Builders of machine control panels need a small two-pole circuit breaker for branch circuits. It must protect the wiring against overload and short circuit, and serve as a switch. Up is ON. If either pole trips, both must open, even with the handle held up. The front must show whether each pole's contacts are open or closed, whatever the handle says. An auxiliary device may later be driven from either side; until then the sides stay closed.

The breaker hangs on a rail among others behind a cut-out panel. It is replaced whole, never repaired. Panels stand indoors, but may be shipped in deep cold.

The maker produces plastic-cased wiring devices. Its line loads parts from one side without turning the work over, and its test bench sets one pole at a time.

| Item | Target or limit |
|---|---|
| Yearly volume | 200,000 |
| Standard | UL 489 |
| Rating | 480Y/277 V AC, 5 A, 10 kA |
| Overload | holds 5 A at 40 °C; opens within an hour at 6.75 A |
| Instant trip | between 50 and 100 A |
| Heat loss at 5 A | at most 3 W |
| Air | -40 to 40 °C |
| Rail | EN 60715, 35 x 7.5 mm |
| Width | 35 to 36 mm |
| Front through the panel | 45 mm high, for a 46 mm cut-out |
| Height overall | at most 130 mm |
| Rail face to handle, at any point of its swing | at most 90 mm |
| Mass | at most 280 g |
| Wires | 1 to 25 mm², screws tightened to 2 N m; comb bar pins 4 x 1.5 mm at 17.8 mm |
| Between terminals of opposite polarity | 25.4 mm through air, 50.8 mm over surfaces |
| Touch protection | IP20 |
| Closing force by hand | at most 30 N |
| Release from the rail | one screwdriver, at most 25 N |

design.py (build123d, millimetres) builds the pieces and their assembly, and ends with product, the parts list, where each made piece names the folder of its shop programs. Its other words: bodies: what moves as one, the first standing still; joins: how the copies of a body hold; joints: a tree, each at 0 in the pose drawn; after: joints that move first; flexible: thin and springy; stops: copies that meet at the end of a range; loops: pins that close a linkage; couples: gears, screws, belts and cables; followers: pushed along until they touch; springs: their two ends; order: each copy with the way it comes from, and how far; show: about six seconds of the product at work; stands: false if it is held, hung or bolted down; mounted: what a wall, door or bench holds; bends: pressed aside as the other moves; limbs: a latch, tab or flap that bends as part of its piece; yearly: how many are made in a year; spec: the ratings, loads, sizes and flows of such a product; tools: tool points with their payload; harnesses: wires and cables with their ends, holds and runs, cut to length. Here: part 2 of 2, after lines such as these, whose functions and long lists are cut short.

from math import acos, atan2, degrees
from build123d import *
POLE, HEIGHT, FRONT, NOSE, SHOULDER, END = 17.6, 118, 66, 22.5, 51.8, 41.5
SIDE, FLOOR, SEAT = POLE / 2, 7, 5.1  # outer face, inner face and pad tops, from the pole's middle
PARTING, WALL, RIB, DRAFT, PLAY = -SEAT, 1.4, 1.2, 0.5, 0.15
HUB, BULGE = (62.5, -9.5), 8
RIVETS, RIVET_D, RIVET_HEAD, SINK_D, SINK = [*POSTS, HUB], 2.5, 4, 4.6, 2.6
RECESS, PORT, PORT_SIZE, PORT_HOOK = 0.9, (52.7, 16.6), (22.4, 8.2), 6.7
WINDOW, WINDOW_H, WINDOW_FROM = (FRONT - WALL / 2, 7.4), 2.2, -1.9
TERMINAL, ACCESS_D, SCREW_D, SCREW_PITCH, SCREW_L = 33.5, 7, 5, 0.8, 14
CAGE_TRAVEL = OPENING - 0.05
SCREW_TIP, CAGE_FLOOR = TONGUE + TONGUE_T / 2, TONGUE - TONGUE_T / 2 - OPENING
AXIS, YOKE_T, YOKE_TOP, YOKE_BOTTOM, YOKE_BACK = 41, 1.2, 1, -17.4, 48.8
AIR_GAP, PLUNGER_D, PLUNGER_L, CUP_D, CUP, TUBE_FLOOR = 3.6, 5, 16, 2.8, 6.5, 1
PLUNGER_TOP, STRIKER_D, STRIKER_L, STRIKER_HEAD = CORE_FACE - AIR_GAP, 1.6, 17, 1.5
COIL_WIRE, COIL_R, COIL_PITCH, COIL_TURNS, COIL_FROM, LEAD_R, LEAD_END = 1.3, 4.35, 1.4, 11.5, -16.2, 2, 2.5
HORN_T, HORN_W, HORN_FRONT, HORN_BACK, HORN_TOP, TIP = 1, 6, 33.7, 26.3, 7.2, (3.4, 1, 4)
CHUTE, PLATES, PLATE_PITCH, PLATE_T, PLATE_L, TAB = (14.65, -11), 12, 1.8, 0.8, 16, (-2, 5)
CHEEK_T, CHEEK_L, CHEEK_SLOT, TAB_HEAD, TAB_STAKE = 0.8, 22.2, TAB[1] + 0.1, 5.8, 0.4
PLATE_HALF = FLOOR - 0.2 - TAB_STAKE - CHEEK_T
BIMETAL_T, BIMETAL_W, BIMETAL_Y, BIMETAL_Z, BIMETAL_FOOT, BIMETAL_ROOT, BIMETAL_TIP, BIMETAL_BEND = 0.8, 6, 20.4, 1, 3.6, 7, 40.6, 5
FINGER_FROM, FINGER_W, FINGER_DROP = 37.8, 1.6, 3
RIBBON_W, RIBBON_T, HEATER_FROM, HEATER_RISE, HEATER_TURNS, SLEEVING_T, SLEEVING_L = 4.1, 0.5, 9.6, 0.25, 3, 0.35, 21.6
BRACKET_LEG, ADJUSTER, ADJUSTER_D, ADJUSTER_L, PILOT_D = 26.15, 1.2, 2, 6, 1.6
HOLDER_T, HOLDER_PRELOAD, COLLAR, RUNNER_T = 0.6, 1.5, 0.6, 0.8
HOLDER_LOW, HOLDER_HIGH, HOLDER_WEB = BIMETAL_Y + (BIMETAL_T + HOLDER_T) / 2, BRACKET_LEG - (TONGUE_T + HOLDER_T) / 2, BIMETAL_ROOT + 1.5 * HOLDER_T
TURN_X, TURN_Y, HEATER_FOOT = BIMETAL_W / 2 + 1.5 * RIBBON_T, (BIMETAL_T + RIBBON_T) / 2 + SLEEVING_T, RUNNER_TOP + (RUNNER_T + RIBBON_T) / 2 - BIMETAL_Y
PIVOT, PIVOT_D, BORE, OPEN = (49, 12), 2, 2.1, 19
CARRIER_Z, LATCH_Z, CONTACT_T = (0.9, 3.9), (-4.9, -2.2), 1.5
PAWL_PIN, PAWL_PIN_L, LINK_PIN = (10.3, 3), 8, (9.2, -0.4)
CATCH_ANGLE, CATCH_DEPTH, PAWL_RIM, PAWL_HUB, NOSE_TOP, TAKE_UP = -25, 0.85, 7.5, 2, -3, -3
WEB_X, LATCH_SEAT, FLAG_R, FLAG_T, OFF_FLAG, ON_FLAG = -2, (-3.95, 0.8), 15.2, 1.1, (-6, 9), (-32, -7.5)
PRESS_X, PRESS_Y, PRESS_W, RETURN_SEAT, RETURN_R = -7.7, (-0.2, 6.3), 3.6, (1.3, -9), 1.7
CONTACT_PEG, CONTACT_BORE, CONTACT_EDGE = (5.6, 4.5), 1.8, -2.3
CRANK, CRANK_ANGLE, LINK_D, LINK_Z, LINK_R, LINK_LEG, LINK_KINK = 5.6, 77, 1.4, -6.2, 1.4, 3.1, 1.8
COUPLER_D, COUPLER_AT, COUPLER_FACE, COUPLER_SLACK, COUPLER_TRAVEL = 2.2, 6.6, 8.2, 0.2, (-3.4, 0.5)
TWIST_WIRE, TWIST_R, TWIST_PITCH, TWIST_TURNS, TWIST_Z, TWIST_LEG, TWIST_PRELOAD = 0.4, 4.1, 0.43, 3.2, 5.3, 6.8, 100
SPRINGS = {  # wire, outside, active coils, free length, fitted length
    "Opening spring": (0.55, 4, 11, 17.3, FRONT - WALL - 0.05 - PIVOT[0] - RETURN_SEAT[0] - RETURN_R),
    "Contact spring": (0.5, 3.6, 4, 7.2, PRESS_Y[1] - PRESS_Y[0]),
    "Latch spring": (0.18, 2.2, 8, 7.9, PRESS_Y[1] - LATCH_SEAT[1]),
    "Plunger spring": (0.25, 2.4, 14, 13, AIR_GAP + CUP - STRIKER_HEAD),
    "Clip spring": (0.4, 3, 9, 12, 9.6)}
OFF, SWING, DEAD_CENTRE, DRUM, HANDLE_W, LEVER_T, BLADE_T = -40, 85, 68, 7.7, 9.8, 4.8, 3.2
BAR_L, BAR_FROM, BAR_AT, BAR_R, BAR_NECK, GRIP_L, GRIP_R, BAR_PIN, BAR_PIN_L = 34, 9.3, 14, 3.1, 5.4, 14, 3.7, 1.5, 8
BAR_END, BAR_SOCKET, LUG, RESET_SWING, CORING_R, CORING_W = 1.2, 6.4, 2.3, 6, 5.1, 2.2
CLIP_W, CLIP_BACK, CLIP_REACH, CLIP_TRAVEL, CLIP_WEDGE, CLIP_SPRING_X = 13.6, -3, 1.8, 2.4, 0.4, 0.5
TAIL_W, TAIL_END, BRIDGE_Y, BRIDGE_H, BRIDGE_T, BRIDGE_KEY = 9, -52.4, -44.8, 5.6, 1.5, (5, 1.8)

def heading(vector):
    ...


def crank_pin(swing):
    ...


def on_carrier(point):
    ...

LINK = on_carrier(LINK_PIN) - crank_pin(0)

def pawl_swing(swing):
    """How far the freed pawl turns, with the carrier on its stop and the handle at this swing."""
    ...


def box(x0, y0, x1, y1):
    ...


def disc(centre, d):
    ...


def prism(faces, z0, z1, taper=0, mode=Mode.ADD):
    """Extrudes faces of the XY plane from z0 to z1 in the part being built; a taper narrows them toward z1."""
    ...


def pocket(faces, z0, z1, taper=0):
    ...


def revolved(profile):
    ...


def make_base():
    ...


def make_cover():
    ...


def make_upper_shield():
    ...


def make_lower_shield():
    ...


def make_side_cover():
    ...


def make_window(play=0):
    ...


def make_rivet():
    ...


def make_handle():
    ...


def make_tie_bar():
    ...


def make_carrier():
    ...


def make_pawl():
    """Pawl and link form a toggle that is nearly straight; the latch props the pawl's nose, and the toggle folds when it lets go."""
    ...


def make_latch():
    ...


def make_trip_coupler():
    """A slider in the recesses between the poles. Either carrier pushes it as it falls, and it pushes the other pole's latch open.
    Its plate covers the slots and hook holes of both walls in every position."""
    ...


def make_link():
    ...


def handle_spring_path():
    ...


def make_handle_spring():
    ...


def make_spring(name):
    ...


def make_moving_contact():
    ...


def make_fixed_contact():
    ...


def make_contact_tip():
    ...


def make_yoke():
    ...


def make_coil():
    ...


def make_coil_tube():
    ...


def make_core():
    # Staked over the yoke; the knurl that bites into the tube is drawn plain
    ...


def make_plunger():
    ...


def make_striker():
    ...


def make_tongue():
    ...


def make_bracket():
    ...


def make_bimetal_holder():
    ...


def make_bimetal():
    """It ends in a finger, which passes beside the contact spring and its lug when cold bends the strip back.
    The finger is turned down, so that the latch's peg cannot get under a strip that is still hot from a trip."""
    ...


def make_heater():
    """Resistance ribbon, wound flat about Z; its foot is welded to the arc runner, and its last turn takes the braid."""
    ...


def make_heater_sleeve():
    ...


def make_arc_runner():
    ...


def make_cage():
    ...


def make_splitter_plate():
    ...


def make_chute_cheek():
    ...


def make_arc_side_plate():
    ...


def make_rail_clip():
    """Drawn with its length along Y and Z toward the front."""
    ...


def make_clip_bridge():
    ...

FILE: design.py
def make_terminal_screw():
    with BuildPart() as part:
        add(revolved([(0, -SCREW_L), (1.9, -SCREW_L), (SCREW_D / 2, 0.6 - SCREW_L), (SCREW_D / 2, 0), (4.75, 0), (4.75, 3.7, 2), (0, 3.7)]))
        for plane in (Plane.XZ, Plane.YZ):  # cross recess
            with BuildSketch(plane):
                Polygon((-0.7, 1), (0.7, 1), (2.5, 3.7), (-2.5, 3.7), align=None)
            extrude(amount=0.5, both=True, mode=Mode.SUBTRACT)
    return part.part


def make_calibration_screw():
    with BuildPart() as part:
        prism(disc((0, 0), ADJUSTER_D), 0, -ADJUSTER_L)
        chamfer(part.edges().sort_by(Axis.Z)[0], 0.25)
        with BuildSketch():
            RegularPolygon(0.45, 6, major_radius=False)
        extrude(amount=-2, mode=Mode.SUBTRACT)
    return part.part


def make_pin(length):
    with BuildPart() as part:
        prism(disc((0, 0), PIVOT_D), 0, length)
        chamfer(part.edges().filter_by(GeomType.CIRCLE), 0.2)
    return part.part


def make_bar_pin():
    with BuildPart() as part:
        prism(disc((0, 0), BAR_PIN), 0, -BAR_PIN_L)
        chamfer(part.edges().filter_by(GeomType.CIRCLE), 0.35, 0.15)
        pocket([disc((0, 0), BAR_PIN - 0.6), box(-0.09, -BAR_PIN, 0.09, 0)], 0, -BAR_PIN_L)
    return part.part


POLES = [Plane((x, 0, HEIGHT / 2), x_dir=(0, -1, 0), z_dir=(-1, 0, 0)).location for x in (-SIDE, SIDE)]
MIDDLE = POLES[0] * Pos(0, 0, -SIDE)
UP, FORWARD, FLIP = Rot(-90, 0, 0), Rot(0, 90, 0), Rot(180, 0, 0)
CARRIER, LEVER = Pos(*PIVOT) * Rot(0, 0, -OPEN), Pos(*HUB) * Rot(0, 0, OFF)
WINDING = Pos(HEATER_FROM, BIMETAL_Y, BIMETAL_Z) * FORWARD
TWIST = Pos(*HUB, TWIST_Z) * Rot(0, 0, OFF + SWING - 90 + 360 * TWIST_TURNS)
SPRING_SEATS = {
    "Opening spring": Pos(*PIVOT) * Pos(*RETURN_SEAT, sum(CARRIER_Z) / 2) * Pos(RETURN_R, 0) * FORWARD,
    "Contact spring": CARRIER * Pos(PRESS_X, PRESS_Y[0]) * UP,
    "Latch spring": CARRIER * Pos(*LATCH_SEAT, sum(LATCH_Z) / 2) * UP,
    "Plunger spring": Pos(AXIS, PLUNGER_TOP - CUP + STRIKER_HEAD) * UP,
    "Clip spring": Pos(CLIP_SPRING_X, -END + WALL) * UP}


def in_poles(piece, *places):
    return [pole * place * piece for pole in POLES for place in places or [Pos()]]


if __name__ == "__main__":
    springs = {name: in_poles(make_spring(name), seat) for name, seat in SPRING_SEATS.items()}
    # The second side cover shuts the port of the right-hand face
    rivet, side_cover, bar_pin = make_rivet(), make_side_cover(), make_bar_pin()
    assembly = Compound(children=[
        *in_poles(make_base()),  # Base
        *in_poles(make_cover()),  # Cover
        *in_poles(make_upper_shield()),  # Upper shield
        *in_poles(make_lower_shield(), FLIP),  # Lower shield
        *in_poles(make_window(), Pos(*WINDOW)),  # Window
        *[MIDDLE * Pos(*PORT) * side * Pos(0, 0, POLE - RECESS) * side_cover for side in (Pos(), FLIP)],  # Side cover
        *[MIDDLE * Pos(*at) * rivet for at in RIVETS],  # Rivet
        *in_poles(make_handle(), LEVER),  # Handle
        MIDDLE * LEVER * make_tie_bar(),  # Tie bar-1
        *[MIDDLE * LEVER * side * Pos(BAR_AT, 0, BAR_L / 2 - BAR_END) * bar_pin for side in (Pos(), FLIP)],  # Bar pin
        *in_poles(make_handle_spring(), TWIST),  # Handle spring
        *in_poles(make_link(), Pos(crank_pin(0)) * Pos(0, 0, LINK_Z) * Rot(0, 0, heading(LINK))),  # Link
        *in_poles(make_pin(2 * FLOOR), Pos(*PIVOT, -FLOOR)),  # Pivot pin
        *in_poles(make_pin(PAWL_PIN_L), CARRIER * Pos(*PAWL_PIN, LATCH_Z[0])),  # Pawl pin
        *in_poles(make_carrier(), CARRIER),  # Carrier
        *in_poles(make_moving_contact(), CARRIER),  # Moving contact
        *in_poles(make_latch(), CARRIER),  # Latch
        *in_poles(make_pawl(), CARRIER * Pos(*PAWL_PIN)),  # Pawl
        MIDDLE * make_trip_coupler(),  # Trip coupler-1
        *springs["Opening spring"],  # Opening spring
        *springs["Contact spring"],  # Contact spring
        *springs["Latch spring"],  # Latch spring
        *springs["Plunger spring"],  # Plunger spring
        *springs["Clip spring"],  # Clip spring
        *in_poles(make_tongue()),  # Tongue
        *in_poles(make_coil(), Pos(AXIS, COIL_FROM) * UP * Rot(0, 0, -90)),  # Coil
        *in_poles(make_yoke()),  # Yoke
        *in_poles(make_coil_tube(), Pos(AXIS, 0) * UP),  # Coil tube
        *in_poles(make_core(), Pos(AXIS, 0) * UP),  # Core
        *in_poles(make_plunger(), Pos(AXIS, PLUNGER_TOP) * UP),  # Plunger
        *in_poles(make_striker(), Pos(AXIS, PLUNGER_TOP - CUP) * UP),  # Striker
        *in_poles(make_fixed_contact()),  # Fixed contact
        *in_poles(make_contact_tip(), Pos((HORN_FRONT + HORN_BACK) / 2, HORN_TOP + (HORN_T + TIP[1]) / 2)),  # Contact tip
        *in_poles(make_bracket()),  # Bracket
        *in_poles(make_bimetal_holder()),  # Bimetal holder
        *in_poles(make_bimetal(), Pos(0, 0, BIMETAL_Z)),  # Bimetal
        *in_poles(make_heater_sleeve(), WINDING),  # Heater sleeve
        *in_poles(make_heater(), WINDING),  # Heater
        *in_poles(make_calibration_screw(), Pos(ADJUSTER, HOLDER_LOW + HOLDER_T / 2 + ADJUSTER_L) * UP),  # Calibration screw
        *in_poles(make_arc_runner()),  # Arc runner
        *in_poles(make_splitter_plate(), *[Pos(*CHUTE) * at * FORWARD for at in GridLocations(PLATE_PITCH, 0, PLATES, 1)]),  # Splitter plate
        *in_poles(make_chute_cheek(), Pos(*CHUTE, PLATE_HALF), Pos(*CHUTE, -PLATE_HALF - CHEEK_T)),  # Chute cheek
        *in_poles(make_arc_side_plate(), Pos(0, 0, SEAT), Pos(0, 0, -FLOOR)),  # Arc side plate
        *in_poles(make_cage(), *[Pos(CAGE_FLOOR, up * TERMINAL) * Rot(-90 * up, 0, 0) for up in (1, -1)]),  # Cage
        *in_poles(make_terminal_screw(), *[Pos(SCREW_TIP + SCREW_L, up * TERMINAL) * FORWARD for up in (1, -1)]),  # Terminal screw
        *in_poles(make_rail_clip(), FORWARD),  # Rail clip
        MIDDLE * Pos(CLIP_BACK, BRIDGE_Y) * FORWARD * FLIP * make_clip_bridge(),  # Clip bridge-1
    ])


def at(x, y, z=0, pole=1):
    """A point of a pole, in the product's frame."""
    return list((POLES[pole - 1] * Pos(x, y, z)).position)


def of(pole, *names):
    return [f"{name}-{pole}" for name in names]


def both(*names):
    return of(1, *names) + of(2, *names)


def hinge(name, on, centre, pole=1, **more):
    return {"name": name, "type": "hinge", "on": on, "moves": name, "at": at(*tuple(centre)[:2], 0, pole), "axis": LEFT, **more}


def slide(name, axis, travel, start=0):
    return {"name": name, "type": "slide", "on": "case", "moves": name, "axis": axis, "range": [start, travel]}


def spring(name, pole, first, second):
    seat = POLES[pole - 1] * SPRING_SEATS[name]
    return {"copy": f"{name}-{pole}", "from": [first, list(seat.position)], "to": [second, list((seat * Pos(0, 0, SPRINGS[name][4])).position)]}


def put(copies, way=None, travel=25):
    return {"put": copies, "from": way or RIGHT, "travel": travel}


def pole_order(n):
    upper, lower = 2 * n - 1, 2 * n
    return [
        {"group": f"chute {n}", "steps": [
            {"put": of(upper, "Chute cheek")}, put([f"Splitter plate-{PLATES * (n - 1) + k + 1}" for k in range(PLATES)]), put(of(lower, "Chute cheek"))]},
        {"group": f"cartridge {n}", "steps": [
            {"put": of(n, "Coil tube")}, *[put([copy], ABOVE, 40) for copy in of(n, "Plunger", "Striker", "Plunger spring")]]},
        # The core is staked on a piloted anvil that stands through the empty coil; the filled tube is pressed on afterwards
        {"group": f"magnetic trip {n}", "steps": [
            {"put": of(n, "Fixed contact")}, put(of(n, "Contact tip"), ABOVE), put(of(n, "Coil"), BEFORE), put(of(n, "Tongue"), BELOW),
            put(of(n, "Yoke"), BEFORE), put(of(n, "Core"), BELOW, 30), put([f"@cartridge {n}"], BELOW, 30),
            put(of(lower, "Cage"), BELOW), put(of(lower, "Terminal screw"), BEFORE)]},
        # Sleeve and heater go on over the strip's foot
        {"group": f"heated strip {n}", "steps": [{"put": of(n, "Bimetal")}, *[put([copy], BEHIND, 35) for copy in of(n, "Heater sleeve", "Heater")]]},
        # The bracket is brazed first, so that the bimetal sees only spot welds
        {"group": f"thermal trip {n}", "steps": [
            {"put": of(n, "Bracket")}, put(of(n, "Bimetal holder"), BELOW), put([f"@heated strip {n}"], BELOW),
            put(of(n, "Arc runner"), BELOW), put(of(n, "Calibration screw"), ABOVE),
            put(of(upper, "Cage"), ABOVE), put(of(upper, "Terminal screw"), BEFORE), put(of(n, "Moving contact"))]},
        {"group": f"clip {n}", "steps": [{"put": of(n, "Rail clip")}, put(of(n, "Clip spring"), BEFORE)]},
        {"group": f"carrier {n}", "steps": [{"put": of(n, "Carrier")}, put(of(n, "Pawl pin"))]},
        {"group": f"cover {n}", "steps": [{"put": of(n, "Cover")}, put(of(lower, "Arc side plate"), LEFT)]},
        {"group": f"pole {n}", "steps": [
            {"put": of(n, "Base")}, put(of(n, "Pivot pin", "Window", "Handle spring") + of(upper, "Arc side plate")),
            *[put([f"@{group} {n}"]) for group in ("carrier", "clip", "chute", "magnetic trip", "thermal trip")],
            *[put([copy]) for copy in of(n, "Contact spring", "Opening spring", "Pawl", "Latch", "Latch spring", "Handle", "Link")],
            # Each pole is calibrated before its shields snap on; stacking then locks them
            put([f"@cover {n}"]), put(of(n, "Upper shield"), ABOVE), put(of(n, "Lower shield"), BELOW)]}]


def trip(release, travel, seconds):
    """Switched on, tripped by the first pole with the handle still up, and reset."""
    return [{"move": CLOSED, "seconds": 1.1}, {"move": {**CLOSED, release: travel}, "seconds": seconds},
            {"move": {**CLOSED, "pawl 1": pawl_swing(SWING)}, "seconds": 0.15},
            *[{"move": {"handle": swing, **{pawl: pawl_swing(swing) for pawl in LATCHED}}, "seconds": 0.15, "steady": True} for swing in range(SWING, -1, -SWING // 5)],
            {"move": {**LATCHED, release: 0}, "seconds": 0.4}]


LEFT, RIGHT, BEFORE, BEHIND, ABOVE, BELOW = [-1, 0, 0], [1, 0, 0], [0, -1, 0], [0, 1, 0], [0, 0, 1], [0, 0, -1]
BOTH, ENDS, TRIP, SCREW_TURN = (1, 2), [(1, 1, 1), (2, 1, -1), (3, 2, 1), (4, 2, -1)], pawl_swing(DEAD_CENTRE), 360 * CAGE_TRAVEL / SCREW_PITCH
LATCHED = {f"pawl {n}": 0 for n in BOTH}
CLOSED = {"handle": SWING, **{pawl: TAKE_UP for pawl in LATCHED}}
# The first pole's plunger frees its pawl; its falling carrier then holds the other latch open through the coupler
RELEASED = {1: {"pawl 2": 0, "handle": DEAD_CENTRE, "plunger 1": AIR_GAP}, 2: {"handle": DEAD_CENTRE, "plunger 1": AIR_GAP, "pawl 1": TRIP}}
HANDLE_LEG, CASE_LEG = sorted((TWIST * handle_spring_path()).positions([0, 1]), key=lambda tip: tip.Z)
GREY, BLACK = "#e2e2e0 plastic", "#303032 plastic"
MADE = [("PA6-GF30 V0", GREY, "Base", "Cover"), ("PA6 V0", GREY, "Upper shield", "Lower shield", "Side cover"),
        ("PA6-GF30 V0", BLACK, "Handle"), ("PA6 V0", BLACK, "Tie bar"), ("PC V0", "clear", "Window"), ("acetal (POM)", GREY, "Rail clip", "Clip bridge"),
        ("PBT-GF30 V0", "#3f7a5e plastic", "Carrier"), ("PPS-GF40", "#b8281e plastic", "Pawl", "Latch"),
        ("PBT-GF30 V0", "#e8e0c8 plastic", "Trip coupler", "Coil tube", "Striker"), ("PA6-GF30 V0", "white plastic", "Arc side plate"),
        ("copper ETP", "silver", "Tongue", "Bracket", "Moving contact"), ("copper ETP", "copper", "Fixed contact", "Coil"),
        ("silver contact AgSnO2", "silver", "Contact tip"), ("bimetal strip steel", "steel", "Bimetal"), ("kanthal FeCrAl", "stainless steel", "Heater"),
        ("steel DC01", "zinc steel", "Cage"), ("steel DC01", "nickel", "Yoke", "Arc runner", "Splitter plate"),
        ("cold-heading steel C10C", "zinc steel", "Core", "Plunger"), ("brass C260", "brass", "Rivet"),
        ("vulcanised fibre", "#96503c plastic", "Chute cheek"), ("stainless steel 304", "stainless steel", "Link", "Bimetal holder"),
        ("spring steel", "steel", "Handle spring", *SPRINGS)]

product = {
    "name": "Two-pole miniature circuit breaker, UL 489, D 5 A", "yearly": 200000, "stands": False, "mounted": both("Base"),
    "pieces": {
        **{name: {"folder": name.lower().replace(" ", "_"), "material": material, "finish": finish} for material, finish, *names in MADE for name in names},
        "Terminal screw": {"bought": f"ISO7045 M{SCREW_D}x{SCREW_L}", "finish": "zinc steel"}, "Calibration screw": {"bought": f"ISO4026 M{ADJUSTER_D}x{ADJUSTER_L}"},
        "Pivot pin": {"bought": f"ISO2338 {PIVOT_D}x{2 * FLOOR}"},
        "Pawl pin": {"bought": f"grooved pin ISO 8745 {PIVOT_D} x {PAWL_PIN_L}, grooved over half its length", "material": "stainless steel 304",
                     "finish": "stainless steel", "grams": 0.2},
        "Heater sleeve": {"bought": f"braided glass-fibre sleeving 4 x {SLEEVING_T}, 600 C, cut to {SLEEVING_L}", "material": "glass fabric", "finish": "white plastic", "grams": 0.1},
        "Bar pin": {"bought": f"slotted spring pin ISO 8752 {BAR_PIN} x {BAR_PIN_L}, heavy duty, 1.58 kN", "material": "spring steel",
                    "finish": "oiled spring steel", "grams": 0.066, "flexible": True}},
    "bodies": {
        "case": both("Base"), "handle": [*both("Handle", "Bar pin"), "Tie bar-1"], "coupler": ["Trip coupler-1"], "clip": [*both("Rail clip"), "Clip bridge-1"],
        **{f"{body} {n}": of(n, *names) for n in BOTH for body, *names in (
            ("link", "Link"), ("carrier", "Carrier", "Pawl pin"), ("pawl", "Pawl"), ("latch", "Latch"), ("contact", "Moving contact"),
            ("plunger", "Plunger", "Striker"))},
        **{f"{body} {k}": of(k, name) for k, _, _ in ENDS for body, name in (("screw", "Terminal screw"), ("cage", "Cage"))}},
    "joins": [
        *[[*of(n, a, b), how] for n in BOTH for a, b, how in (
            ("Upper shield", "Base", "snap"), ("Lower shield", "Base", "snap"),
            ("Upper shield", "Cover", "snap"), ("Lower shield", "Cover", "snap"),
            ("Bar pin", "Handle", "press"), ("Core", "Coil tube", "press"), ("Core", "Yoke", "stake"),
            ("Pawl pin", "Carrier", "press"), ("Calibration screw", "Bimetal holder", "glue"),  # thread lock, once it is set
            # Resistance welds
            ("Coil", "Tongue", "weld"), ("Coil", "Fixed contact", "weld"), ("Contact tip", "Fixed contact", "weld"),
            ("Bimetal", "Bimetal holder", "weld"), ("Arc runner", "Bimetal", "weld"), ("Heater", "Arc runner", "weld"),
            # Steel to copper: hard silver solder, 650 C
            ("Yoke", "Fixed contact", "solder"), ("Bimetal holder", "Bracket", "solder"))],
        # Ultrasonic welds
        *[[f"Arc side plate-{k}", f"{'Base' if up > 0 else 'Cover'}-{n}", "weld"] for k, n, up in ENDS],
        *[["Clip bridge-1", clip, "weld"] for clip in both("Rail clip")],
        *[[f"Rivet-{k + 1}", "Cover-2", "stake"] for k in range(len(RIVETS))], *[[pin, "Tie bar-1", "press"] for pin in both("Bar pin")],
        ["Side cover-1", "Base-1", "snap"], ["Side cover-2", "Cover-2", "snap"],
        *[[f"Splitter plate-{PLATES * (n - 1) + i + 1}", f"Chute cheek-{k}", "stake"] for k, n, _ in ENDS for i in range(PLATES)]],
    "joints": [
        # Pivots and latch faces run greased, and are drawn dry
        # ON lies past the link's dead centre, so the opening and contact springs hold the handle on its stop
        hinge("handle", "case", HUB, range=[0, SWING], after=LATCHED),
        *[joint for n in BOTH for joint in (
            hinge(f"link {n}", "handle", crank_pin(0), n), hinge(f"carrier {n}", "case", PIVOT, n, range=[0, 29], after=LATCHED),
            hinge(f"pawl {n}", f"carrier {n}", on_carrier(PAWL_PIN), n, range=[TRIP, 0], after=RELEASED[n]),
            hinge(f"latch {n}", f"carrier {n}", PIVOT, n, range=[-26.8, 0]), hinge(f"contact {n}", f"carrier {n}", on_carrier(CONTACT_PEG), n, range=[-11.5, 0]),
            slide(f"plunger {n}", ABOVE, AIR_GAP))],
        slide("coupler", BEFORE, *reversed(COUPLER_TRAVEL)), slide("clip", BELOW, CLIP_TRAVEL),
        *[joint for k, n, up in ENDS for joint in (
            hinge(f"screw {k}", "case", (SCREW_TIP, up * TERMINAL), n, axis=BEFORE, range=[-SCREW_TURN, 0]), slide(f"cage {k}", BEFORE, CAGE_TRAVEL))]],
    "loops": [{"between": [f"link {n}", f"pawl {n}"], "at": at(*on_carrier(LINK_PIN), n), "axis": LEFT} for n in BOTH],
    "couples": [{"follows": f"cage {k}", "drive": f"screw {k}", "ratio": -SCREW_PITCH / 360, "between": of(k, "Cage", "Terminal screw")} for k, _, _ in ENDS],
    # The latch springs push the coupler back to within its slack of a carrier
    "followers": [{"joint": "coupler", "between": ["Trip coupler-1", *both("Carrier")], "toward": -1},
                  *[{"joint": f"latch {n}", "between": [*of(n, "Latch", "Pawl", "Striker"), "Trip coupler-1", f"bimetal {n}"], "toward": 1} for n in BOTH],
                  *[{"joint": f"contact {n}", "between": of(n, "Moving contact", "Contact tip", "Latch"), "toward": 1} for n in BOTH]],
    # Heat, not a force, bends a bimetal, and along its whole length
    "limbs": [{"name": f"bimetal {n}", "of": f"Bimetal-{n}", "box": [[BIMETAL_ROOT + 1, BIMETAL_Y - FINGER_DROP - 1, -4], [BIMETAL_TIP + 1, 22, 4]], "with": of(n, "Heater sleeve"),
               "at": at(BIMETAL_ROOT + 1, BIMETAL_Y, BIMETAL_Z, n), "axis": LEFT, "range": [0, BIMETAL_BEND], "after": CLOSED} for n in BOTH],
    "bends": [of(n, "Heater", piece) for n in BOTH for piece in ("Heater sleeve", "Bimetal")],
    # At OFF the link holds the handle, which sinks some 4 degrees further through the play of the pins
    "stops": [*[{"joint": "handle", "at": end, "between": of(1, piece, "Base")} for end, piece in ((0, "Carrier"), (SWING, "Handle"))],
              *[{"joint": f"{joint} {n}", "at": end, "between": of(n, a, b)} for n in BOTH for joint, end, a, b in (
                  ("pawl", 0, "Pawl", "Carrier"), ("pawl", TRIP, "Carrier", "Base"),
                  ("plunger", 0, "Plunger", "Coil tube"), ("plunger", AIR_GAP, "Plunger", "Core"))],
              *[{"joint": "clip", "at": end, "between": of(1, "Rail clip", "Base")} for end in (0, CLIP_TRAVEL)]],
    "springs": [entry for n in BOTH for entry in (
        spring("Opening spring", n, f"carrier {n}", "case"), spring("Contact spring", n, f"contact {n}", f"carrier {n}"),
        spring("Latch spring", n, f"latch {n}", f"carrier {n}"), spring("Plunger spring", n, f"plunger {n}", "case"), spring("Clip spring", n, "case", "clip"),
        {"copy": f"Handle spring-{n}", "from": ["case", at(*CASE_LEG, n)], "to": ["handle", at(*HANDLE_LEG, n)]})],
    "order": [*pole_order(1), *pole_order(2), {"put": ["@pole 1"]}, put(["Trip coupler-1"]), put(["@pole 2"]),
              put([f"Rivet-{k + 1}" for k in range(len(RIVETS))], LEFT, 40), put(["Tie bar-1"], list((MIDDLE * LEVER).x_axis.direction)),
              put(of(1, "Bar pin", "Side cover"), LEFT), put(of(2, "Bar pin", "Side cover")), put(["Clip bridge-1"], BEHIND)],
    "show": [*trip("plunger 1", AIR_GAP, 0.4), *trip("bimetal 1", BIMETAL_BEND, 1.2)],
    "harnesses": [{"name": f"Braid {n}", "after": f"Moving contact-{n}",
                   "ends": {"arm": {"on": f"Moving contact-{n}", "by": "weld", "at": at(*tuple(on_carrier((-11, -1)))[:2], CONTACT_T / 2, n), "out": [-0.9, 0, 0.4]},
                            "heater": {"on": f"Heater-{n}", "by": "weld", "at": at(29.5, BIMETAL_Y + TURN_Y, BIMETAL_Z + BIMETAL_W / 2, n), "out": [-0.5, -0.85, 0]}},
                   "runs": [["arm", 19, "heater"]], "wires": [[f"L{n}", "arm.1", "heater.1", "0.75 mm2 PTFE flex brown", 5]]} for n in BOTH],
    # 480Y/277 V, so 277 V a pole
    "spec": {"volts": 480, "amps": 5, "hz": 60, "ka": 10, "bil_kv": 4, "watts_lost": 2.7, "ip": 20, "grams": 250, "size": [2 * POLE, None, HEIGHT],
             "hot": dict.fromkeys(both("Heater", "Heater sleeve"), 115),  # at 5 A in air of 40 C
             "mates": [["Base-1", "DIN foot"], ["Base-2", "DIN foot"], ["Cage-2", "comb terminal"]],
             "swap": {"pull": BEFORE, "grip": "Base-1", "release": "clip", "live": False, "tools": True}},
}
for staked in ("Rivet", "Core", "Splitter plate"):
    product["pieces"][staked]["set"] = True
product["pieces"]["Heater"]["flexible"] = True  # the winding bends with its strip
